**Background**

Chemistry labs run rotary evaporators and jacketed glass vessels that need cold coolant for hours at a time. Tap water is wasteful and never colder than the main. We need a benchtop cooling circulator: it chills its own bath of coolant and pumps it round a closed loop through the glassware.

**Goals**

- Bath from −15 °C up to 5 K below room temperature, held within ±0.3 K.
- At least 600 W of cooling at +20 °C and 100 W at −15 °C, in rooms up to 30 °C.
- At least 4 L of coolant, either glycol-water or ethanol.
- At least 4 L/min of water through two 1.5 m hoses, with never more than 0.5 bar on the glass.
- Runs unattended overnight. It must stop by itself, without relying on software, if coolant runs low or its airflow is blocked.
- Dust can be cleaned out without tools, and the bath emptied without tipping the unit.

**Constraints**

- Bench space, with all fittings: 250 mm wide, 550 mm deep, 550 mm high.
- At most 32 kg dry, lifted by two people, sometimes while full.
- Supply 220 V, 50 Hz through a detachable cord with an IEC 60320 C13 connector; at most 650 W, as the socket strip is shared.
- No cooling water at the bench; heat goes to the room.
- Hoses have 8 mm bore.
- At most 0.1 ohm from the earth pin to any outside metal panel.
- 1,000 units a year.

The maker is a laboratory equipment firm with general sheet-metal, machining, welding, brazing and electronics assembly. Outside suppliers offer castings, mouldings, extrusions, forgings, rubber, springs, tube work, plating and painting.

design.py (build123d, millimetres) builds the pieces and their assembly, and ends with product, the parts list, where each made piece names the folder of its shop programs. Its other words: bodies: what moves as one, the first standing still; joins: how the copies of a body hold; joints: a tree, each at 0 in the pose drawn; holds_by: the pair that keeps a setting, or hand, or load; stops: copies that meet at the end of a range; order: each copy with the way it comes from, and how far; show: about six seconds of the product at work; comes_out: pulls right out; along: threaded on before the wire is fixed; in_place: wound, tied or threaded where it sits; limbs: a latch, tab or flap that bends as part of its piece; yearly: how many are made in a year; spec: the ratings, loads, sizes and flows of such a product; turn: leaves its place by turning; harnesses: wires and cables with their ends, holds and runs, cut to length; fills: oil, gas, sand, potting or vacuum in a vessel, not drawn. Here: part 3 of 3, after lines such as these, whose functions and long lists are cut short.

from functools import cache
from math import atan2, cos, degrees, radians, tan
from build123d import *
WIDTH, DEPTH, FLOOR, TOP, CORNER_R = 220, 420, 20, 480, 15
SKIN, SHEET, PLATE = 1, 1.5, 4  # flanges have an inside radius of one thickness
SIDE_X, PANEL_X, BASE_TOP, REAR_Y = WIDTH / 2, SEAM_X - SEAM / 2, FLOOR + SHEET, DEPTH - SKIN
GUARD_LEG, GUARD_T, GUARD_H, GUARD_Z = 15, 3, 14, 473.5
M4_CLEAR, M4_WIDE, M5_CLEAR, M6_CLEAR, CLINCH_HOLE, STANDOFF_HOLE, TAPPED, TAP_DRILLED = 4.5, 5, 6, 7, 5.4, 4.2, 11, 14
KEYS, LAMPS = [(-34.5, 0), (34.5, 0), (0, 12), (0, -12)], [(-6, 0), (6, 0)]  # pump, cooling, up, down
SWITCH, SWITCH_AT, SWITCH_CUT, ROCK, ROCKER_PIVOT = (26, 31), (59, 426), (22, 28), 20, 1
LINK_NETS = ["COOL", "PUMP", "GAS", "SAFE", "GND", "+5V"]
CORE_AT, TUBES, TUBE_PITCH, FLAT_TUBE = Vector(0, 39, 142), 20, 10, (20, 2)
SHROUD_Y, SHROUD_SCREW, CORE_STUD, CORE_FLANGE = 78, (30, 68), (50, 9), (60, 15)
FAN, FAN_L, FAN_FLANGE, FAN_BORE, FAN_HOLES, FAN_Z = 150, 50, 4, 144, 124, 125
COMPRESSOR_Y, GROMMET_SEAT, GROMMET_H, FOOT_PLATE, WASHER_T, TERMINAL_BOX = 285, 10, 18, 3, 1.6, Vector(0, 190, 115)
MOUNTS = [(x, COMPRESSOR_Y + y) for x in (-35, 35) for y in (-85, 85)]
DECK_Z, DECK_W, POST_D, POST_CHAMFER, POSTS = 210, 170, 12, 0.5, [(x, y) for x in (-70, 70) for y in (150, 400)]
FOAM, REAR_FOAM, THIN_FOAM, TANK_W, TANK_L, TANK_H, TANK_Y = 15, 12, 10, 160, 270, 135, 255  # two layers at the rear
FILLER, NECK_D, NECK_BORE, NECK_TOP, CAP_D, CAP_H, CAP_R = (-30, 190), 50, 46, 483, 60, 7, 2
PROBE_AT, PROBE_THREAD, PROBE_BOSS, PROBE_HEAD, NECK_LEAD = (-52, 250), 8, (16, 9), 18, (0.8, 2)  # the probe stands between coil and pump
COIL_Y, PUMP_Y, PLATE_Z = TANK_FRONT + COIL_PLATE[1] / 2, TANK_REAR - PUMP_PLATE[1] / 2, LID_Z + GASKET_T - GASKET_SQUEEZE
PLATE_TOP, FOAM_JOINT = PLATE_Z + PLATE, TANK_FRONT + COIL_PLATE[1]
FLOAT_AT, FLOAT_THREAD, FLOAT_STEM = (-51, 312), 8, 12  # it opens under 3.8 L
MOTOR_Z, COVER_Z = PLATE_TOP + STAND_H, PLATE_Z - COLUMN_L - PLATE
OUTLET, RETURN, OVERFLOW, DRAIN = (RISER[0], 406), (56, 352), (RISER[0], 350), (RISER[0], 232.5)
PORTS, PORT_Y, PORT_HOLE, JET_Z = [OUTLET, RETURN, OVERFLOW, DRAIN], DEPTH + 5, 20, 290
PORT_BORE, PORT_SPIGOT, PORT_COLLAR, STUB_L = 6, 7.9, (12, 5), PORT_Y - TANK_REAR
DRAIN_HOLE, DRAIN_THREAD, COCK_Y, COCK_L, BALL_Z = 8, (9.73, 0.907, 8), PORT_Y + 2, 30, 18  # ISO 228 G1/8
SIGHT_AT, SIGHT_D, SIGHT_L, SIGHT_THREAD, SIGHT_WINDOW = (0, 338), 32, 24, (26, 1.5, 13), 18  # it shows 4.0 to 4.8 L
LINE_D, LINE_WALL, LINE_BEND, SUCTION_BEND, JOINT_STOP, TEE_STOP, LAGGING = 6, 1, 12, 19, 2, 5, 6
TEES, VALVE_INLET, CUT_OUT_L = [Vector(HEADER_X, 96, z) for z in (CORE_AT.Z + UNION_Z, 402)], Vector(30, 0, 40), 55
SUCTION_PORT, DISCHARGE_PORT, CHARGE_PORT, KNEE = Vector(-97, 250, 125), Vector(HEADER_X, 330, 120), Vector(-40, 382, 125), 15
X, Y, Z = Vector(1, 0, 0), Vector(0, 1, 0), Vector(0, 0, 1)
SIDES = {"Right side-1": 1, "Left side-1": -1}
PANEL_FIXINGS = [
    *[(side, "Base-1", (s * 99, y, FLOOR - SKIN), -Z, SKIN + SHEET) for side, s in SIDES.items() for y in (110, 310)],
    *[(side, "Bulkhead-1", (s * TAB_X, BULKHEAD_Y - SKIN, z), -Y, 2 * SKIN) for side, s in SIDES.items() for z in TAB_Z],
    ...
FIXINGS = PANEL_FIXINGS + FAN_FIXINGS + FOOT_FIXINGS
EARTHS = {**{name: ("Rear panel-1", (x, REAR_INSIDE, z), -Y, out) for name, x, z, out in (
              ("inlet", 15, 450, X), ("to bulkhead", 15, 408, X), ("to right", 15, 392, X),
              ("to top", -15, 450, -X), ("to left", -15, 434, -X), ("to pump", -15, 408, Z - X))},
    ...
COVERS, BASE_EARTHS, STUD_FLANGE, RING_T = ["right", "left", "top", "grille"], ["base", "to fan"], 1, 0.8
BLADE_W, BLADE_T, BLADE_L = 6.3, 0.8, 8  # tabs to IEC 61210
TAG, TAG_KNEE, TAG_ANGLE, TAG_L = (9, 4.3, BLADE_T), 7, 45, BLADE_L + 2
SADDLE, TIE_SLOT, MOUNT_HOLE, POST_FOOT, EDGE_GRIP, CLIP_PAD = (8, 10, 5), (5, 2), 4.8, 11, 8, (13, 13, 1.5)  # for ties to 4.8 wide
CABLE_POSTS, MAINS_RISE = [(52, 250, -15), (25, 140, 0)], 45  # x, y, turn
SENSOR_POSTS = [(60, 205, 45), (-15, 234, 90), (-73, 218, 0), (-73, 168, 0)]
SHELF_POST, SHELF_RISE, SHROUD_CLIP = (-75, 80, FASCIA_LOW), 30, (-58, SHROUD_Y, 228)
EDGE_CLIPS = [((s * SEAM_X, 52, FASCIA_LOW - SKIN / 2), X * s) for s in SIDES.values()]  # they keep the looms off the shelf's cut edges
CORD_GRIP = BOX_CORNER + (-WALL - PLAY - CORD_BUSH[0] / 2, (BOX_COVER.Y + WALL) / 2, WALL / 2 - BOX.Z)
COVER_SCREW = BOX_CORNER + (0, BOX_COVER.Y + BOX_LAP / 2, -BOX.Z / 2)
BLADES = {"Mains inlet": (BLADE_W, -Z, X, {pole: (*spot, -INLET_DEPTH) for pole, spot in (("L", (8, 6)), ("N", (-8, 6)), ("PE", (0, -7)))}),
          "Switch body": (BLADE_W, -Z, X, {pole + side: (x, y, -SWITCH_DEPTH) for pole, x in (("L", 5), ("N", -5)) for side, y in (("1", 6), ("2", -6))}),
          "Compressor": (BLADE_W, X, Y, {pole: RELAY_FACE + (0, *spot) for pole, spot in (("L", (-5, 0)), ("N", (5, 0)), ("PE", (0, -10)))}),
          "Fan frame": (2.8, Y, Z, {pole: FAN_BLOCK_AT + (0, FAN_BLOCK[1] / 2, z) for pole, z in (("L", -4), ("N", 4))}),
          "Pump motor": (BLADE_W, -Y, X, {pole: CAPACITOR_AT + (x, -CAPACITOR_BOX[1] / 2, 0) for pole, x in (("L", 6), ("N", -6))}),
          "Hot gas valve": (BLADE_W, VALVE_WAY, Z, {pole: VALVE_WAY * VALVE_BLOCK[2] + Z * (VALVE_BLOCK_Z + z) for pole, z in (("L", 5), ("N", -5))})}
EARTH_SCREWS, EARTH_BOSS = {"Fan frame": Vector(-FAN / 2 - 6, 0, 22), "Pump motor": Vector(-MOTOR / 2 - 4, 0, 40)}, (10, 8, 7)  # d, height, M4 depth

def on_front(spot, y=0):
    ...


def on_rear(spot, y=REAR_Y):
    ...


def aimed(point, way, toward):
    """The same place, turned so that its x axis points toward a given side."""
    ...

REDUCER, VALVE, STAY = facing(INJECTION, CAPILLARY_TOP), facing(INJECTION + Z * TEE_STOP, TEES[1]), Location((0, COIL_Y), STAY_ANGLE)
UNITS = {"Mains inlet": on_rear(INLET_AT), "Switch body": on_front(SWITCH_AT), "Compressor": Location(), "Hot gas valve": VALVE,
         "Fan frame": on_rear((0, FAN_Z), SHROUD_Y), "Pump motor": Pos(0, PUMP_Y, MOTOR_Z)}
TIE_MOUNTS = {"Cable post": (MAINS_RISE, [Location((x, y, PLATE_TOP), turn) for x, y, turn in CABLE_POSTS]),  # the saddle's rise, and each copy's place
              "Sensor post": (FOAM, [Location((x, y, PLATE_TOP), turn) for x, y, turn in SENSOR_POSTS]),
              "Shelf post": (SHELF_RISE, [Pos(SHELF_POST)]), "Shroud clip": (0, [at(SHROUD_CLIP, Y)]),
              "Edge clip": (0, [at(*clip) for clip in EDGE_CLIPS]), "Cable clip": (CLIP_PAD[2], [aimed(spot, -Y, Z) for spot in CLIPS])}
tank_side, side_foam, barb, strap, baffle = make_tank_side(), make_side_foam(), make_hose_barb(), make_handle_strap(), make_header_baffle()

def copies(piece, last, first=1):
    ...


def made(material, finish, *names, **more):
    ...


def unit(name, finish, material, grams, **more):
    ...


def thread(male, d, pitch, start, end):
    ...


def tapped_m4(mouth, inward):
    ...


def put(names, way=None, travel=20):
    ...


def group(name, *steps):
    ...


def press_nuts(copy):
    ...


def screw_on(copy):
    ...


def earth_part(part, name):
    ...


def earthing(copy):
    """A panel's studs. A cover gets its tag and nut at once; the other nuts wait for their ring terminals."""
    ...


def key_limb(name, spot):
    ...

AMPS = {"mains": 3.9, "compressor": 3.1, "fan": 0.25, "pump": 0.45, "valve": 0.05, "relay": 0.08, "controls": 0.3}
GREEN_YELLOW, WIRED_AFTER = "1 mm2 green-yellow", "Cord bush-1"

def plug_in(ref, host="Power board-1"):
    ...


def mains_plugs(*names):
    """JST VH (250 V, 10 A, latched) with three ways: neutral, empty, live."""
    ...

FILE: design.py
def receptacles(name, *poles):
    """Fully insulated locking receptacles on a unit's tabs."""
    width, way, row, roots = BLADES[name]
    frame = Plane(UNITS[name])
    tips = {pole: frame.from_local_coords(way * BLADE_L + roots[pole]) for pole in poles or roots}
    return {"on": f"{name}-1", "by": f"spade {width}", "at": sum(tips.values(), Vector()) / len(tips),
            "out": frame.from_local_coords(way) - frame.origin, "row": frame.from_local_coords(row) - frame.origin, "pins": tips}


def stud_ring(name):
    _, spot, way, out = EARTHS[name]
    return {"on": earth_part("Earth stud", name), "by": "ring M4", "at": way * STUD_FLANGE + spot, "out": out.normalized(), "row": way}


def screw_ring(name, out):
    return {"on": f"{name}-1", "by": "ring M4", "at": (UNITS[name] * Pos(EARTH_SCREWS[name])).position, "out": out, "row": -X}


def cover_receptacle(name):
    _, spot, way, out = EARTHS[name]
    tip = aimed(spot, way, out) * Pos(TAG_KNEE, 0, STUD_FLANGE + BLADE_T / 2) * Rot(0, -TAG_ANGLE, 0) * Pos(TAG_L, 0)
    return {"on": earth_part("Earth tag", name), "by": f"spade {BLADE_W}", "at": tip.position, "out": tip.x_axis.direction, "row": tip.y_axis.direction}


def tie(mount, number, bundle):
    """A cable tie round a bundle of that diameter, on a mount's saddle."""
    rise, places = TIE_MOUNTS[mount]
    place = places[number - 1] * Pos(0, 0, rise + SADDLE[2] + bundle / 2)
    return {"tie": f"{mount}-{number}", "at": place.position, "along": place.y_axis.direction}


def breakout(point, along):
    return {"at": point, "along": Vector(along).normalized()}


def feed(load, live, size):
    """Neutral and switched live from a socket of the power board to its load."""
    return [["N", f"{load} plug.1", f"{load}.N", f"{size} blue", AMPS[load]], [live, f"{load} plug.3", f"{load}.L", f"{size} brown", AMPS[load]]]


def earth_wire(start, end, kind=GREEN_YELLOW):
    return ["PE", start, end, kind]


def mains_loom():
    """Inlet to switch to power board, board to pump and valve, and earth from the rear panel to the bulkhead."""
    return {
        "name": "Mains loom", "after": WIRED_AFTER,
        "ends": {"inlet": receptacles("Mains inlet", "L", "N"), "switch": receptacles("Switch body"), "pump": receptacles("Pump motor"),
                 "valve": receptacles("Hot gas valve"), "rear earth": stud_ring("to bulkhead"), "front earth": stud_ring("bulkhead"),
                 **mains_plugs("mains", "pump", "valve")},
        "holds": {"rear fork": breakout((68, 330, 423), Y), "rear post": tie("Cable post", 1, 6), "load fork": breakout((30, 180, 423), (1, 4, 0)),
                  "front post": tie("Cable post", 2, 8), "front fork": breakout((48, 80, 423), (1, -2, 0)), "shelf edge": tie("Edge clip", 1, 2.6)},
        "runs": [["inlet", 51, "rear fork"], ["rear earth", 110, (56, 385, 410), "rear fork"],
                 {"via": ["rear fork", 83, "rear post", 74, "load fork", 41, "front post", 66, "front fork"], "cover": "sleeve"},
                 ["pump", 90, "load fork"], ["valve", 80, (48, 212, 446), "load fork"],
                 ["front post", 85, (10, 102, 416), "pump plug"], ["front post", 95, (-6, 104, 418), "valve plug"],
                 ["front fork", 45, "switch"], ["front fork", 53, "mains plug"],
                 ["front fork", 100, (75, 56, 400), "shelf edge", 65, (90, 42, 322), "front earth"]],
        "wires": [*[wire for pole, pin, colour in (("L", 3, "brown"), ("N", 1, "blue")) for wire in (
                      [f"{pole}_IN", f"inlet.{pole}", f"switch.{pole}1", f"1 mm2 {colour}", AMPS["mains"]],
                      [pole, f"switch.{pole}2", f"mains plug.{pin}", f"1 mm2 {colour}", AMPS["mains"]])],
                  *feed("pump", "L_PUMP", "0.75 mm2 silicone"), *feed("valve", "L_GAS", "0.75 mm2 silicone"), earth_wire("rear earth.1", "front earth.1")]}


def compressor_loom():
    """Round the shelf, behind the shroud and down a deck post. It rises to each unit in a loop that sheds drips and takes up shaking."""
    def on_post(z):
        return {"tie": "Deck post-1", "at": Vector(*POSTS[0], z) + (X - Y).normalized() * (POST_D + 8) / 2, "along": Z}
    return {
        "name": "Compressor loom", "after": WIRED_AFTER,
        "ends": {"compressor": receptacles("Compressor"), "fan": receptacles("Fan frame"), "base": stud_ring("base"),
                 "compressor earth": stud_ring("to compressor"), "base earth": stud_ring("to base"), **mains_plugs("compressor", "fan")},
        "holds": {"plug fork": breakout((-68, 74, 419), (-1, -1, 0)), "shelf edge": tie("Edge clip", 2, 6.5),
                  "earth fork": breakout((-62, 82, 275), (1, 1, -5)), "shroud": tie("Shroud clip", 1, 8), "post top": on_post(150), "post foot": on_post(90),
                  "cord grip": {"by": "Cord bush-1", "at": CORD_GRIP, "along": Z}},
        "runs": [["compressor plug", 47, "plug fork"], ["fan plug", 58, "plug fork"],
                 {"via": ["plug fork", 90, (-90, 54, 402), "shelf edge", 91, "earth fork", 48, "shroud", 104, (-61, 113, 193), "post top", 60, "post foot"],
                  "cover": "sleeve"},
                 ["compressor earth", 80, (-68, 52, 305), "earth fork"], ["base earth", 95, (-66, 50, 318), "earth fork"],
                 {"via": ["post foot", 140, (-20, 160, 48), "cord grip"], "cover": "sleeve"}, ["cord grip", 47, "compressor"],
                 ["post foot", 70, (-71, 130, 68), "fan"], ["post foot", 80, "base"]],
        "wires": [*feed("compressor", "L_COOL", "1 mm2"), *feed("fan", "L_COOL", "0.75 mm2"),
                  earth_wire("compressor earth.1", "compressor.PE"), earth_wire("base earth.1", "base.1")]}


def sensor_leads():
    """The three sensors' own leads, wrapped and tied together in place. Their plugs have two, three and four ways, so none fits another's socket."""
    def lead(name, point, out):
        return {"on": f"{name}-1", "by": "lead", "at": point, "out": out}
    return {
        "name": "Sensor leads", "after": WIRED_AFTER,
        "ends": {"float": lead("Float switch", (*FLOAT_AT, PLATE_Z + FLOAT_STEM), Z), "float plug": plug_in("J7"),
                 "pressure": lead("Pressure switch", TEES[1] + Y * (TEE_STOP + CUT_OUT_L), Y), "pressure plug": plug_in("J8"),
                 "probe": lead("Probe", (*PROBE_AT, PLATE_TOP + PROBE_BOSS[1] + PROBE_HEAD), Z), "probe plug": plug_in("J2", "Control board-1")},
        "holds": {**{f"post {i}": tie("Sensor post", i, d) for i, d in enumerate((4, 4, 7, 7), 1)}, "shelf": tie("Shelf post", 1, 7)},
        "runs": [["pressure", 65, (86, 168, 394), (74, 188, 391), "post 1"],
                 {"via": ["post 1", 83, "post 2", 70, (-58, 235, 392), "post 3"], "cover": "grey sleeve"},
                 {"via": ["float", 115, (-58, 298, 396), (-70, 260, 390), "post 3"], "cover": "twisted"},
                 ["probe", 150, (-56, 268, 428), (-66, 285, 412), (-73, 262, 394), "post 3"],
                 {"via": ["post 3", 50, "post 4", 89, "shelf"], "cover": "grey spiral"},
                 ["shelf", 70, (-58, 50, 398), "float plug"], ["shelf", 85, (-52, 50, 404), "pressure plug"], ["shelf", 65, (-68, 48, 400), "probe plug"]],
        "wires": [["+5V", "float plug.1", "float.1", "AWG22 black", 2 * AMPS["relay"]], ["FILLED", "float.2", "float plug.2", "AWG22 black", 2 * AMPS["relay"]],
                  ["FILLED", "pressure plug.1", "pressure.1", "AWG22 silicone red", AMPS["relay"]],
                  ["SAFE", "pressure.2", "pressure plug.3", "AWG22 silicone red", AMPS["relay"]]],
        "cables": [{"kind": "2x0.22 screened PTFE cable", "d": 3, "from": "probe", "to": "probe plug",  # the screen is not joined to the probe's sheath
                    "cores": [["PROBE", "1", "1", "red", 0.001], ["GND", "2", "2", "white", 0.001], ["GND", "screen", "4", "screen", 0]]}]}


def board_link():
    """Pin to pin. It is plugged into the control board while the fascia is held off."""
    colours = ("white", "yellow", "orange", "violet", "black", "red")
    return {"name": "Board link", "after": "Board screw-8", "ends": {"power": plug_in("J6"), "control": plug_in("J1", "Control board-1")},
            "runs": [["power", 105, (20, 50, 400), (14, 40, 418), (9, 30, 396), "control"]],
            "wires": [[net, f"power.{pin}", f"control.{pin}", f"AWG24 {colour}", AMPS["controls"] if pin > 4 else 0.01]
                      for pin, (net, colour) in enumerate(zip(LINK_NETS, colours), 1)]}


def earth_straps():
    """Those of the covers are long enough to be pushed on and pulled off with the cover held a hand's width aside.
    The grille's stays on while the grille lies on the bench."""
    def strap(name, start, end, *way, pin=1, kind=GREEN_YELLOW, **holds):
        return {"name": f"{name.capitalize()} earth", "after": WIRED_AFTER, "ends": {"stud": start, name: end}, "holds": holds,
                "runs": [["stud", *way, name]], "wires": [earth_wire("stud.1", f"{name}.{pin}", kind)]}
    return [strap("inlet", stud_ring("inlet"), receptacles("Mains inlet", "PE"), 80, (35, 395, 454), (46, 368, 452), pin="PE"),
            strap("pump", stud_ring("to pump"), screw_ring("Pump motor", Y), 85, (-38, 390, 432), kind="1 mm2 silicone green-yellow"),
            strap("fan", stud_ring("to fan"), screw_ring("Fan frame", -Z), 102, (-76, 100, 60)),
            strap("fascia", stud_ring("to fascia"), stud_ring("fascia"), 65, (73, 31, 334), (88, 38, 346)),
            strap("grille", stud_ring("to grille"), cover_receptacle("grille"), 145, (-4, 16, 84), (16, 12, 110), (42, 9, 95)),
            strap("right side", stud_ring("to right"), cover_receptacle("right"), 37, "clip", 150, (86, 385, 398), (84, 335, 420),
                  clip=tie("Cable clip", 1, 2.6)),
            {"name": "Left side and top earth", "after": WIRED_AFTER, "holds": {"clip": tie("Cable clip", 2, 5)},
             "ends": {"side ring": stud_ring("to left"), "top ring": stud_ring("to top"),
                      "side": cover_receptacle("left"), "top": cover_receptacle("top")},
             "runs": [["side ring", 36, "clip", 150, (-84, 385, 422), (-82, 332, 422), "side"],
                      ["top ring", 36, "clip", 130, (-76, 385, 446), (-68, 340, 442), "top"]],
             "wires": [earth_wire("side ring.1", "side.1"), earth_wire("top ring.1", "top.1")]}]


STEEL, STAINLESS, CLAD, WHITE = "steel DC01", "stainless steel 304", "aluminium 3003 brazing sheet", "#f4f4f4 paint"

FAN_UNIT = "axial fan 150 x 150 x 50, 220 V 36 W, 2600 rpm, tabs 2.8"
MOTOR_UNIT = "induction motor 220 V 40 W, 2800 rpm, 80 frame, with run capacitor and thermal cut-out, tabs 6.3"
SWITCH_UNIT, DISPLAY_UNIT = "double-pole snap-in rocker switch 26 x 31, 250 V 16 A", "red seven-segment LED display 14.2 mm"
COCK_UNIT, SIGHT_UNIT = "mini ball valve G1/8 female with hose barb 8", "stainless sight glass M26 x 1.5 with seal, window 18"
CORE_NUTS, TOP_NUTS, DRIER_NUT = (copies("Nut", len(EARTHS) + last, len(EARTHS) + first) for first, last in ((1, 4), (5, 6), (7, 7)))
LID_POSTS = copies("Cable post", len(CABLE_POSTS)) + copies("Sensor post", len(SENSOR_POSTS))
LAGGED = {"Suction sleeve": ("Suction line", "8 x 6", 8), "Vapour sleeve": ("Vapour line", "8 x 6", 3), "Riser sleeve": ("Riser", "10 x 6", 2),
          "Reducer sleeve": ("Reducer", "10 x 6", 1), "Capillary sleeve": ("Capillary", "2 x 4", 0.3),
          "Accumulator sleeve": ("Accumulator", "40 x 6", 6), "Neck sleeve": ("Filler neck", "50 x 6", 5)}  # what it covers, bore x wall, grams

product = {
    "name": "Low-temperature cooling circulator",
    "yearly": 1000,
    "pieces": {
        **made(STEEL, WHITE, "Base", "Right side", "Left side", "Top cover", "Fascia", "Rear panel"),
        **made("structural steel S355", WHITE, "Grille"),
        **made(STEEL, "#4a4a4a paint", "Bulkhead"),
        **made("galvanised steel DX51D", "zinc steel", "Deck", "Shroud", "Handle strap"),
        **made("aluminium 6061-T6", "aluminium", "Deck post"),
        **made("ABS", "#3a403e plastic", "Corner cap"),
        **made("ABS", "black plastic", "Handle"),
        **made("PET", "white plastic", "Overlay"),
        **made("acrylic", "clear", "Lens"),
        **made("silicone", "#0c6fc0 plastic", "Keypad"),
        **made("FR4", "black plastic", "Control board"),  # its firmware (PID, alarms, 3 minute restart delay) is left out
        **made("FR4", "green plastic", "Power board"),  # the compressor runs on, and the hot-gas valve is pulsed every 10 s to hold 0.3 K
        **made(CLAD, "black paint", "Header baffle", "End plate"),
        **made("aluminium 3003-H14", "black paint", "Fin", "Header"),
        **made("aluminium 6063-T6", "black paint", "Header plug", "Header union"),
        **made("copper", "copper", "Discharge line", "Liquid line", "Suction line", "Vapour line", "Hot gas line", "Bypass line", "Condenser nipple"),
        **made("copper", "copper", "Capillary", flexible=True),
        **made("copper", "nickel", "Evaporator"),
        **made(STAINLESS, "stainless steel", "Tank trough", "Tank side", "Tank lid", "Tank stub", "Filler neck", "Pump plate", "Pump column",
               "Pump cover", "Riser", "Pump shaft", "Coupling", "Hose barb", "Drain port", "Probe boss", "Coil plate", "Coil stay",
               "Return pipe", "Sight boss"),
        **made("acetal (POM)", "black plastic", "Fill cap", "Tank spacer"),
        **made("phenolic laminate", "brown plastic", "Motor stand"),
        **made("foam", "dark grey rubber", "Floor foam", "Side foam", "Front foam", "Rear foam", "Lid foam", "Pump foam", "Accumulator cap"),
        **made("rubber EPDM", "black rubber", "Pump gasket", "Coil gasket"),
        **made("PP-GF30", "grey plastic", "Volute", "Impeller"),
        **{name: unit(f"self-seal closed-cell pipe insulation {size}", "dark grey rubber", "foam", grams) for name, (_, size, grams) in LAGGED.items()},
        "Compressor": unit("hermetic compressor R404A 220 V 480 W with start relay, capacitor and thermal overload", "black paint", "steel", 9000,
                           threads=tapped_m4(COVER_SCREW, X * -TAPPED)),
        "Flat tube": unit("multiport condenser tube 20 x 2, folded from braze-clad strip, cut to 174", "black paint", CLAD, 12),
        "Grommet": unit("compressor mounting grommet with sleeve", "black rubber", "rubber", 8),
        "Filter drier": unit("copper filter drier 19 x 90, sockets 6 and 2", "copper", "copper", 35),
        "Reducer": unit("copper brazing reducing tee 8 x 6 x 2", "copper", "copper", 9),
        "Tee": unit("copper brazing tee 6", "copper", "copper", 7),
        "Accumulator": unit("suction accumulator 40 x 100 with oil return, sockets 8, stud M6", "copper", "copper", 220, threads=[thread(True, 6, 1, -2, -25)]),
        "Hot gas valve": unit("refrigerant solenoid valve 220 V 5 W, normally closed, orifice 2.7, 6 mm tails, double-insulated coil with tabs 6.3",
                              "black plastic", "copper", 110),
        "Pressure switch": unit("high-pressure cut-out switch, opens at 28 bar, 6 mm copper tail", "brass", "copper", 35),
        "Float switch": unit("reed float switch M8 with sealing washer, float 24, for liquids from 0.7 kg/L", "white plastic", "PP", 12,
                             threads=[thread(True, FLOAT_THREAD, 1.25, 1, FLOAT_STEM)]),
        "Sight glass": unit(SIGHT_UNIT, "stainless steel", STAINLESS, 40, threads=[thread(True, *SIGHT_THREAD[:2], 0, -9)]),
        "Sight window": unit(SIGHT_UNIT, "clear", "glass", 3),
        "Drain valve": unit(COCK_UNIT, "stainless steel", STAINLESS, 35, threads=[thread(False, *DRAIN_THREAD[:2], 0, DRAIN_THREAD[2])]),
        "Drain lever": unit(COCK_UNIT, "black plastic", STAINLESS, 6),
        "Port grommet": unit("grommet for a hole of 20, bore 10, panel 1.5", "black rubber", "rubber EPDM", 3),
        "Shaft seal": unit("radial shaft seal DIN 3760 8 x 22 x 7, greased", "black rubber", "rubber EPDM", 3),
        "Shaft bush": unit("flanged plain bearing 8 x 10 x 6, for use under liquid", "grey plastic", "PEEK", 0.5),
        "Joint wrap": unit("adhesive-lined EPDM sealing tape, to 130 C", "black rubber", "rubber EPDM", 1),
        "Drier clip": unit("steel P-clip 19", "zinc steel", "steel", 10),
        "Capillary tie": unit("cable tie 2.5 x 100", "white plastic", "PA6", 0.3),
        **{name: unit(f"screw-in cable tie mount M4, stand-off {rise}", "white plastic", "PA6", grams, threads=[thread(True, 4, 0.7, 0, -PLATE)])
           for name, rise, grams in (("Cable post", MAINS_RISE, 5), ("Sensor post", FOAM, 2))},
        "Mount stud": unit("weld stud ISO 13918 M6 x 30", "copper", "steel", 6, threads=[thread(True, 6, 1, 2, 30)]),
        "Tube joint": unit("copper brazing socket 8", "copper", "copper", 5),
        "Charging valve": unit("capped refrigerant access valve, 6 mm copper tail", "brass", "copper", 25),  # the charge is 130 g of R404A
        "Fan frame": unit(FAN_UNIT, "black paint", "aluminium", 600, threads=tapped_m4(EARTH_SCREWS["Fan frame"], X * EARTH_BOSS[2])),
        "Fan rotor": unit(FAN_UNIT, "black plastic", "PBT", 200),
        "Pump motor": unit(MOTOR_UNIT, "zinc steel", "steel", 1600, threads=tapped_m4(EARTH_SCREWS["Pump motor"], X * EARTH_BOSS[2])),
        "Motor shaft": unit(MOTOR_UNIT, "stainless steel", "stainless steel", 30),
        "Switch body": unit(SWITCH_UNIT, "black plastic", "PA6", 12),
        "Rocker": unit(SWITCH_UNIT, "black plastic", "PA6", 2),
        "Display": unit(DISPLAY_UNIT, "#140808 plastic", "PBT", 8),
        "LED digits": unit(DISPLAY_UNIT, "#f01420 plastic", "epoxy", 1),
        "Mains inlet": unit("snap-in mains inlet IEC 60320 C14 with fuse T6.3 A 250 V", "black plastic", "PA6", 15),
        "Earth tag": unit("earth tab 6.3 x 0.8 for an M4 stud, bent 45 degrees", "tin", "brass", 0.9),
        **dict.fromkeys(("Earth stud", "Drier stud"), unit("weld stud ISO 13918 M4 x 10", "copper", "steel", 1, threads=[thread(True, 4, 0.7, 1.5, 10)])),
        "Nut": unit("serrated flange nut M4", "zinc steel", "steel", 1, threads=[thread(False, 4, 0.7, 0, 4.5)]),
        "Mount washer": unit("large washer ISO 7093 M6", "zinc steel", "steel", 3),
        "Cable clip": unit("self-adhesive cable tie mount 13 x 13, acrylic adhesive", "white plastic", "PA6", 0.6),
        "Shroud clip": unit("push-in cable tie mount for a hole of 4.8", "white plastic", "PA6", 0.5),
        "Shelf post": unit(f"push-in cable tie mount for a hole of 4.8, stand-off {SHELF_RISE}", "white plastic", "PA6", 2),
        "Edge clip": unit("edge clip with cable tie mount, for sheet of 1", "black plastic", "PA6", 1),
        "Cord bush": unit("split strain relief bush for a notch of 10, bore 6", "black plastic", "PA6", 1),
        "Terminal cover": unit("terminal box cover, from the compressor's kit", "black plastic", "PA6 V0", 12),
        "Neck seal": unit("V-ring type A 50", "black rubber", "rubber EPDM", 6),
        "Probe": unit("Pt100 temperature probe 4 x 110, M8 x 1, screened lead", "stainless steel", STAINLESS, 30, threads=[thread(True, PROBE_THREAD, 1, 0, -8)]),
        "Foot": unit("screw-on rubber foot 30 x 20 with steel washer inside", "black rubber", "rubber", 14),
        "Magnet": unit("deep pot magnet 13 x 20, M4, 12 N", "zinc steel", "steel", 17, threads=[thread(False, 4, 0.7, 0, 7)]),
        "Tank stud": unit("weld stud ISO 13918 M5 x 25 A2", "stainless steel", STAINLESS, 4, threads=[thread(True, 5, 0.8, 2, 25)]),
        "Cap seal": {"bought": "ORING 40x3", "material": "rubber EPDM"},
        **{name: {"bought": size, "material": STAINLESS, "finish": "stainless steel"} for name, size in {
            "Plate screw": "ISO7045 M4x10", "Pump screw": "ISO7045 M4x10", "Volute screw": "ISO7045 M4x20", "Set screw": "ISO4026 M4x5",
            "Motor screw": "ISO7045 M4x30", "Float nut": "ISO4035 M8", "Tank nut": "ISO7040 M5"}.items()},
        **{name: {"bought": size} for name, size in {
            "Clinch nut": "CLINCH M4", "Panel screw": "ISO7045 M4x6", "Fan screw": "ISO4017 M4x8", "Foot screw": "ISO7045 M4x10",
            "Magnet screw": "ISO7045 M4x6", "Earth screw": "ISO7045 M4x6", "Cover screw": "ISO7045 M4x10", "Stud": "STUD M4x8", "Standoff": "STANDOFF M3x10",
            "Board screw": "ISO7045 M3x6", "Mount nut": "ISO7040 M6",
            "Post screw": "ISO7045 M5x10", "Handle screw": "TAPPING 3.5x9.5"}.items()}},
    "bodies": {"frame": [], "rocker": ["Rocker-1"], "fan": ["Fan rotor-1"], "cap": ["Fill cap-1", "Cap seal-1"], "lever": ["Drain lever-1"],
               "pump": ["Motor shaft-1", "Coupling-1", "Pump shaft-1", "Impeller-1", "Pump screw-1", *copies("Set screw", 2)]},
    "joins": [
        *[[f"Clinch nut-{i}", fixing[1], "press"] for i, fixing in enumerate(FIXINGS, 1)],
        *[[copy, host, "press"] for host, pressed in {
            "Bulkhead-1": copies("Stud", 4) + copies("Standoff", 8, 5), "Top cover-1": copies("Stud", 6, 5),
            "Fascia-1": copies("Standoff", 4)}.items() for copy in pressed],
        *[[f"Earth stud-{i}", host, "weld"] for i, (host, *_) in enumerate(EARTHS.values(), 1)],  # on bare sheet, then masked for the powder
        *[[copy, "Rear panel-1", "glue"] for copy in copies("Cable clip", 2)],
        ["Shroud clip-1", "Shroud-1", "snap"], ["Shelf post-1", "Bulkhead-1", "snap"], *[[copy, "Bulkhead-1", "clamp"] for copy in copies("Edge clip", 2)],
        # thread locker on the screws that turn or shake; it also seals the threads that open into the tank
        *[[copy, host, "glue"] for host, screws in {
            "Pump shaft-1": ["Pump screw-1"], "Coupling-1": copies("Set screw", 2), "Pump plate-1": copies("Motor screw", 4),
            "Pump cover-1": copies("Volute screw", 3), "Tank lid-1": copies("Plate screw", 10),
            "Coil plate-1": LID_POSTS, "Drain port-1": ["Drain valve-1"],
            **{f"Deck post-{i}": [f"Post screw-{i}", f"Post screw-{i + 4}"] for i in range(1, 5)},
            **{f"Clinch nut-{len(PANEL_FIXINGS) + i}": [f"Fan screw-{i}"] for i in range(1, 5)}}.items() for copy in screws],
        # the condenser is brazed in a furnace: tubes, baffles and end plates are clad with filler, and each plug takes a ring of it
        *[[tube, header, "braze"] for tube in copies("Flat tube", TUBES) for header in copies("Header", 2)],
        *[[f"Flat tube-{i}", f"Fin-{i + k}", "braze"] for i in range(1, TUBES + 1) for k in (0, 1)],
        ["End plate-1", f"Fin-{TUBES + 1}", "braze"], ["End plate-2", "Fin-1", "braze"],
        *[[copy, f"Header-{i}", "braze"] for i in (1, 2) for copy in (f"Header baffle-{i}", *copies("Header plug", 2 * i, 2 * i - 1))],
        *[[f"Header plug-{i}", f"End plate-{k}", "braze"] for i, k in enumerate((1, 2, 2, 1), 1)],
        # hard-soldered by torch, with silver filler; zinc-aluminium filler at the two unions, which are then wrapped against damp
        *[[a + "-1", b, "solder"] for a, ends in {
            "Discharge line": ("Compressor-1", "Tee-1"), "Condenser nipple": ("Tee-1", "Header union-1"), "Hot gas line": ("Tee-1", "Tee-2"),
            "Pressure switch": ("Tee-2",), "Bypass line": ("Tee-2", "Hot gas valve-1"), "Hot gas valve": ("Reducer-1",),
            "Liquid line": ("Header union-2", "Filter drier-1"), "Capillary": ("Filter drier-1", "Reducer-1"),
            "Evaporator": ("Reducer-1", "Tube joint-1", "Coil plate-1"), "Coil stay": ("Coil plate-1",),
            "Suction line": ("Tube joint-1", "Accumulator-1"), "Vapour line": ("Accumulator-1", "Compressor-1"),
            "Charging valve": ("Compressor-1",)}.items() for b in ends],
        # TIG seams and stud welds
        *[[a, b, "weld"] for a, others in {
            "Header-1": ["Header union-1"], "Header-2": ["Header union-2"], "Base-1": copies("Mount stud", 4), "Bulkhead-1": ["Drier stud-1"],
            "Tank trough-1": ["Tank stub-1", "Return pipe-1", "Drain port-1", "Sight boss-1", *copies("Tank side", 2), *copies("Tank stud", 4)],
            "Tank lid-1": ["Tank trough-1", *copies("Tank side", 2)], "Coil plate-1": ["Filler neck-1", "Probe boss-1"],
            "Hose barb-1": ["Riser-1"], "Hose barb-2": ["Return pipe-1"], "Hose barb-3": ["Tank stub-1"],
            "Pump plate-1": ["Pump column-1", "Riser-1"], "Pump cover-1": ["Pump column-1", "Riser-1"]}.items() for b in others],
        *[[a, b, "glue"] for a, others in {
            "Tank trough-1": ["Floor foam-1", "Front foam-1", "Rear foam-1"], "Coil plate-1": ["Lid foam-1"], "Pump plate-1": ["Pump foam-1"],
            "Tank side-1": ["Side foam-1"], "Tank side-2": ["Side foam-2"], "Accumulator-1": ["Accumulator cap-1"], "Overlay-1": ["Fascia-1", "Lens-1"],
            "Rear foam-1": ["Rear foam-2"], "Right side-1": copies("Corner cap", 2), "Left side-1": copies("Corner cap", 4, 3)}.items() for b in others],
        *[[f"{sleeve}-1", f"{pipe}-1", "glue"] for sleeve, (pipe, _, _) in LAGGED.items()],
        *[[f"Joint wrap-{i}", f"Header union-{i}", "glue"] for i in (1, 2)], ["Capillary tie-1", "Capillary-1", "tie"],
        ["Drier clip-1", "Filter drier-1", "clamp"], ["Shaft seal-1", "Motor stand-1", "press"], ["Shaft bush-1", "Pump cover-1", "press"],
        ["Cap seal-1", "Fill cap-1", "press"], ["Neck seal-1", "Filler neck-1", "press"],  # both rings hold by their stretch
        *[["Grille-1", copy, "magnet"] for copy in copies("Magnet", 2)],
        ["Switch body-1", "Fascia-1", "snap"], ["Mains inlet-1", "Rear panel-1", "snap"], ["Display-1", "Control board-1", "solder"]],
    "joints": [
        {"name": "power", "type": "hinge", "on": "frame", "moves": "rocker", "at": on_front(SWITCH_AT, -ROCKER_PIVOT).position, "axis": -X,
         "range": [0, ROCK], "holds_by": ["Rocker-1", "Switch body-1"]},
        {"name": "fan", "type": "hinge", "on": "frame", "moves": "fan", "at": [0, SHROUD_Y, FAN_Z], "axis": -Y},
        {"name": "pump", "type": "hinge", "on": "frame", "moves": "pump", "at": [0, PUMP_Y, MOTOR_Z], "axis": -Z},
        {"name": "fill", "type": "slide", "on": "frame", "moves": "cap", "at": [*FILLER, NECK_TOP], "axis": Z, "range": [0, 40],
         "comes_out": True, "holds_by": ["Cap seal-1", "Filler neck-1"]},
        {"name": "drain", "type": "hinge", "on": "frame", "moves": "lever", "at": on_rear(DRAIN, COCK_Y + BALL_Z).position, "axis": Z,
         "range": [0, 90], "holds_by": ["Drain lever-1", "Drain valve-1"]}],
    "limbs": [key_limb(name, spot) for name, spot in zip(("pump key", "cooling key", "up key", "down key"), KEYS)],
    "stops": [{"joint": "fill", "at": 0, "between": ["Fill cap-1", "Filler neck-1"]}],
    "harnesses": [mains_loom(), compressor_loom(), sensor_leads(), board_link(), *earth_straps()],
    "order": [
        group("header", put("Header-2"), put("Header baffle-2", -X, 30), put("Header plug-3", -Z), put("Header plug-4", Z)),
        group("condenser", put("Header-1"), put("Header baffle-1", X, 30), put("Header plug-1", Z), put("Header plug-2", -Z),
              put(copies("Flat tube", TUBES), -X), put("@header", -X), put(copies("Fin", TUBES + 1), -Y, 30),
              put("End plate-1", Z), put("End plate-2", -Z), put(copies("Header union", 2), Y)),
        # the plate is welded and passivated first; the coil is brazed into it on the bench, above the liquid, and washed
        group("coil", put("Coil plate-1"), put(["Filler neck-1", "Probe boss-1"], Z), put("Evaporator-1", -Z, 50), put("Coil stay-1", -Z, 150),
              put(["Reducer-1", "Tube joint-1"], Z)),
        group("tank", put("Tank trough-1"), put("Return pipe-1", -Y, 45), put(["Tank stub-1", "Drain port-1", "Sight boss-1"], Y),
              put(copies("Hose barb", 3, 2), Y), put("Tank side-1", X), put("Tank side-2", -X), put(copies("Tank stud", 4), -Z), put("Tank lid-1", Z),
              put(["Sight glass-1", "Sight window-1"], Y), put("Front foam-1", -Y), put("Rear foam-1", Y, 70), put("Rear foam-2", Y, 70),
              put("Side foam-1", X), put("Side foam-2", -X), put("Floor foam-1", -Z, 30)),
        group("drive", put("Motor stand-1"), put("Shaft seal-1", Z), put(["Pump motor-1", "Motor shaft-1"], Z, 40),
              put("Coupling-1", -Z), put("Set screw-2", X), put("Pump shaft-1", -Z), put("Set screw-1", X)),
        group("pump", put("Pump cover-1"), put("Pump column-1", Z), put("Pump plate-1", Z), put("Riser-1", Z, 120), put("Hose barb-1", Y),
              put("Shaft bush-1", -Z), put("Float switch-1", -Z), put("Float nut-1", Z), put("@drive", Z, 130),
              put(copies("Motor screw", 4), Z, 110), put("Impeller-1", -Z), put("Pump screw-1", -Z), put("Volute-1", -Z),
              put(copies("Volute screw", 3), -Z, 30)),
        group("deck", put("Deck-1"), *press_nuts("Deck-1"), put(copies("Deck post", 4), -Z), put(copies("Post screw", 4), Z),
              put(copies("Tank spacer", 4), Z), put("@tank", Z, 40), put(copies("Tank nut", 4), -Z),
              put(["Coil gasket-1", "Pump gasket-1"], Z), put("@coil", Z, 150), put("@pump", Z, 150), put(copies("Plate screw", 10), Z)),
        group("shroud", put("Shroud-1"), *press_nuts("Shroud-1"), put("Shroud clip-1", Y),
              put(["Fan frame-1", "Fan rotor-1"], Y), put(copies("Fan screw", 4), Y)),
        group("front", put("Bulkhead-1"), *earthing("Bulkhead-1"), put("Drier stud-1", Y),
              *press_nuts("Bulkhead-1"), put(copies("Stud", 4), -Y), put(copies("Standoff", 8, 5), -Z),
              put(copies("Magnet", 2), -Y), put(copies("Magnet screw", 2), Y), put("@condenser", Y, 100),
              put(CORE_NUTS, Y), put("@shroud", Y, 60), *screw_on("End plate-1"), *screw_on("End plate-2")),
        group("compressor", put("Compressor-1"), put(copies("Grommet", 4), -Z)),
        group("rear", put("Rear panel-1"), *earthing("Rear panel-1"), *press_nuts("Rear panel-1"), put(copies("Cable clip", 2), -Y),
              put(["Mains inlet-1", *copies("Port grommet", 4)], Y, 40)),
        group("discharge", put("Tee-1"), put("Discharge line-1", -Z), put("Condenser nipple-1", -Y), put("Hot gas line-1", Z)),
        group("liquid", put("Liquid line-1"), put("Filter drier-1", X), put("Drier clip-1", X, 60)),
        group("bypass", put("Bypass line-1"), put("Tee-2", -Z), put("Pressure switch-1", Y), put("Hot gas valve-1", -VALVE.x_axis.direction)),
        group("control", put("Control board-1"), put(["Display-1", "LED digits-1"], -Y)),
        group("fascia", put("Fascia-1"), *earthing("Fascia-1"), put(copies("Standoff", 4), -Y), put("Overlay-1", -Y), put(["Lens-1", "Keypad-1"], Y, 40),
              put("@control", Y, 40), put(copies("Board screw", 4), Y), put(["Switch body-1", "Rocker-1"], -Y, 40)),
        group("top", put("Top cover-1"), *earthing("Top cover-1"), put(copies("Stud", 6, 5), Z, 9)),
        *[group(side, put(side), *earthing(side), put(f"Handle-{i}", X * s, 40), put(f"Handle strap-{i}", X * -s, 40),
                put(copies("Handle screw", 2 * i, 2 * i - 1), X * -s)) for i, (side, s) in enumerate(SIDES.items(), 1)],
        put("Base-1"), *earthing("Base-1"), put(copies("Mount stud", 4), Z), *press_nuts("Base-1"),
        put(copies("Foot", 4), -Z), put(copies("Foot screw", 4), -Z, 30), put("@compressor", Z, 40),
        *[{"put": [f"Mount {part}-{i}"], "path": [Z * 12.5, (0, y - COMPRESSOR_Y, 0)]} for part in ("washer", "nut") for i, (_, y) in enumerate(MOUNTS, 1)],
        put("@front", Z, 200), *screw_on("Base-1"),
        {"put": ["@discharge"], "path": [Y * 12, X * 60]}, {"put": ["@liquid"], "path": [Y * 12, X * -170]}, put(DRIER_NUT, Y),
        put("Charging valve-1", -X), put("Tank spacer-5", Z), put("Accumulator-1", Z, 30), put("Mount nut-5", -Z), put("Vapour line-1", Z),
        put("@deck", Z, 400), put(copies("Post screw", 8, 5), -Z),
        {"put": ["Suction line-1"], "path": [Z * 12, X * -80]}, put("@bypass", Z),
        {"put": ["Capillary-1"], "in_place": "wound"},  # it comes coiled, and its ends are sprung into their sockets
        {"put": ["Capillary tie-1"], "in_place": "tied"}, {"put": copies("Joint wrap", 2), "in_place": "wound"},
        put("Probe-1", Z, 120), put(LID_POSTS, Z),
        # the insulation is slit, and glued shut after brazing and the leak test
        *[{"put": [f"{piece}-1"], "in_place": "opened"} for piece in ("Lid foam", "Pump foam", "Accumulator sleeve", "Suction sleeve", "Vapour sleeve")],
        put("Accumulator cap-1", -X, 60), put("Neck sleeve-1", Z, 110), put("Capillary sleeve-1", Z, 12), put("Reducer sleeve-1", Y, 25),
        {"put": ["Riser sleeve-1"], "along": "Riser-1"},
        put("@rear", Y, 45), *screw_on("Rear panel-1"), put(["Drain valve-1", "Drain lever-1"], Y),
        put("Power board-1", Z), put(copies("Board screw", 8, 5), Z), put("@fascia", -Y, 50), *screw_on("Fascia-1"),
        # the wiring is laid from above and from the open sides, when no torch comes near any more
        put("Shelf post-1", Z), *[put(f"Edge clip-{i}", way) for i, (_, way) in enumerate(EDGE_CLIPS, 1)], put("Cord bush-1", X),
        *[put(earth_part("Nut", name), way, 12) for name, (_, _, way, _) in EARTHS.items() if name not in BASE_EARTHS + COVERS],
        *[{"put": [earth_part("Nut", name)], "path": [Z * 20, X * -60]} for name in BASE_EARTHS],
        put(copies("Earth screw", 2), -X), put("Terminal cover-1", X, 90), put("Cover screw-1", X),
        put("Neck seal-1", Z), put("@top", Z, 40), *screw_on("Top cover-1"), put(TOP_NUTS, -Z, 7),
        *[step for i, (side, s) in enumerate(SIDES.items(), 1)
          for step in (put("@" + side, X * s, 60), *screw_on(side), put(copies("Corner cap", 2 * i, 2 * i - 1), X * s, 40))],
        group("grille", put("Grille-1"), *earthing("Grille-1")),
        {"put": ["@grille"], "turn": {"at": [0, 0, BASE_TOP], "axis": X, "angle": 8}, "path": [[0, 0, 6], [0, -40, 0]]},
        group("cap", put("Fill cap-1"), put("Cap seal-1", -Z)), put("@cap", Z)],
    "show": [{"move": {"power": ROCK, "fill": 40}, "seconds": 1}, {"move": {"fill": 0}, "seconds": 1}, {"move": {"power": 0}, "seconds": 0.5},
             {"light": True, "seconds": 0.5}, *[{"move": {key: tip}, "seconds": 0.2} for key in ("pump key", "cooling key") for tip in (4, 0)],
             {"move": {"fan": 1800, "pump": 1800}, "seconds": 3, "steady": True}],
    "fills": [{"in": "Tank trough-1", "of": "water", "litres": 4.5}],
    "spec": {"size": [WIDTH + 2 * GUARD_T, None, NECK_TOP + CAP_H], "volts": 220, "watts": 580, "range_c": [-20, 30], "rpm": 2800, "bar": 0.3,
             "wetted": ["Tank trough-1", "Tank side-1", "Tank side-2", "Evaporator-1", "Coil stay-1", "Volute-1", "Impeller-1", "Pump shaft-1",
                        "Shaft bush-1", "Riser-1", "Return pipe-1", "Pump cover-1", "Pump column-1", "Coupling-1", "Pump screw-1", "Probe-1",
                        "Float switch-1", "Sight boss-1", "Sight glass-1", "Drain port-1", "Drain valve-1", "Tank stub-1",
                        *copies("Volute screw", 3), *copies("Set screw", 2), *copies("Hose barb", 3)], "meets": ["ethylene glycol", "ethanol"],
             "mates": [*[[f"Hose barb-{i}", "hose barb 8", [x, PORT_Y + PORT_COLLAR[1], z], Y] for i, (x, z) in enumerate(PORTS[:3], 1)],
                       ["Drain valve-1", "hose barb 8", [DRAIN[0], COCK_Y + COCK_L, DRAIN[1]], Y], ["Mains inlet-1", "IEC 60320 C14"]],
             "loads": [{"in": "Evaporator-1", "bar": 30}, {"in": "Header-1", "bar": 30}, {"on": "Handle-1", "newtons": 200, "way": Z}],
             "flows": [{"of": "water", "bar": 0.3, "bore": 5, "in": [RETURN[0], DEPTH + 28, RETURN[1]], "out": [OUTLET[0], DEPTH + 28, OUTLET[1]]},
                       {"of": "refrigerant R404A", "bar": 21, "bore": 1.1, "in": DISCHARGE_PORT + Y * 5, "out": SUCTION_PORT + Z * 5}]},
}
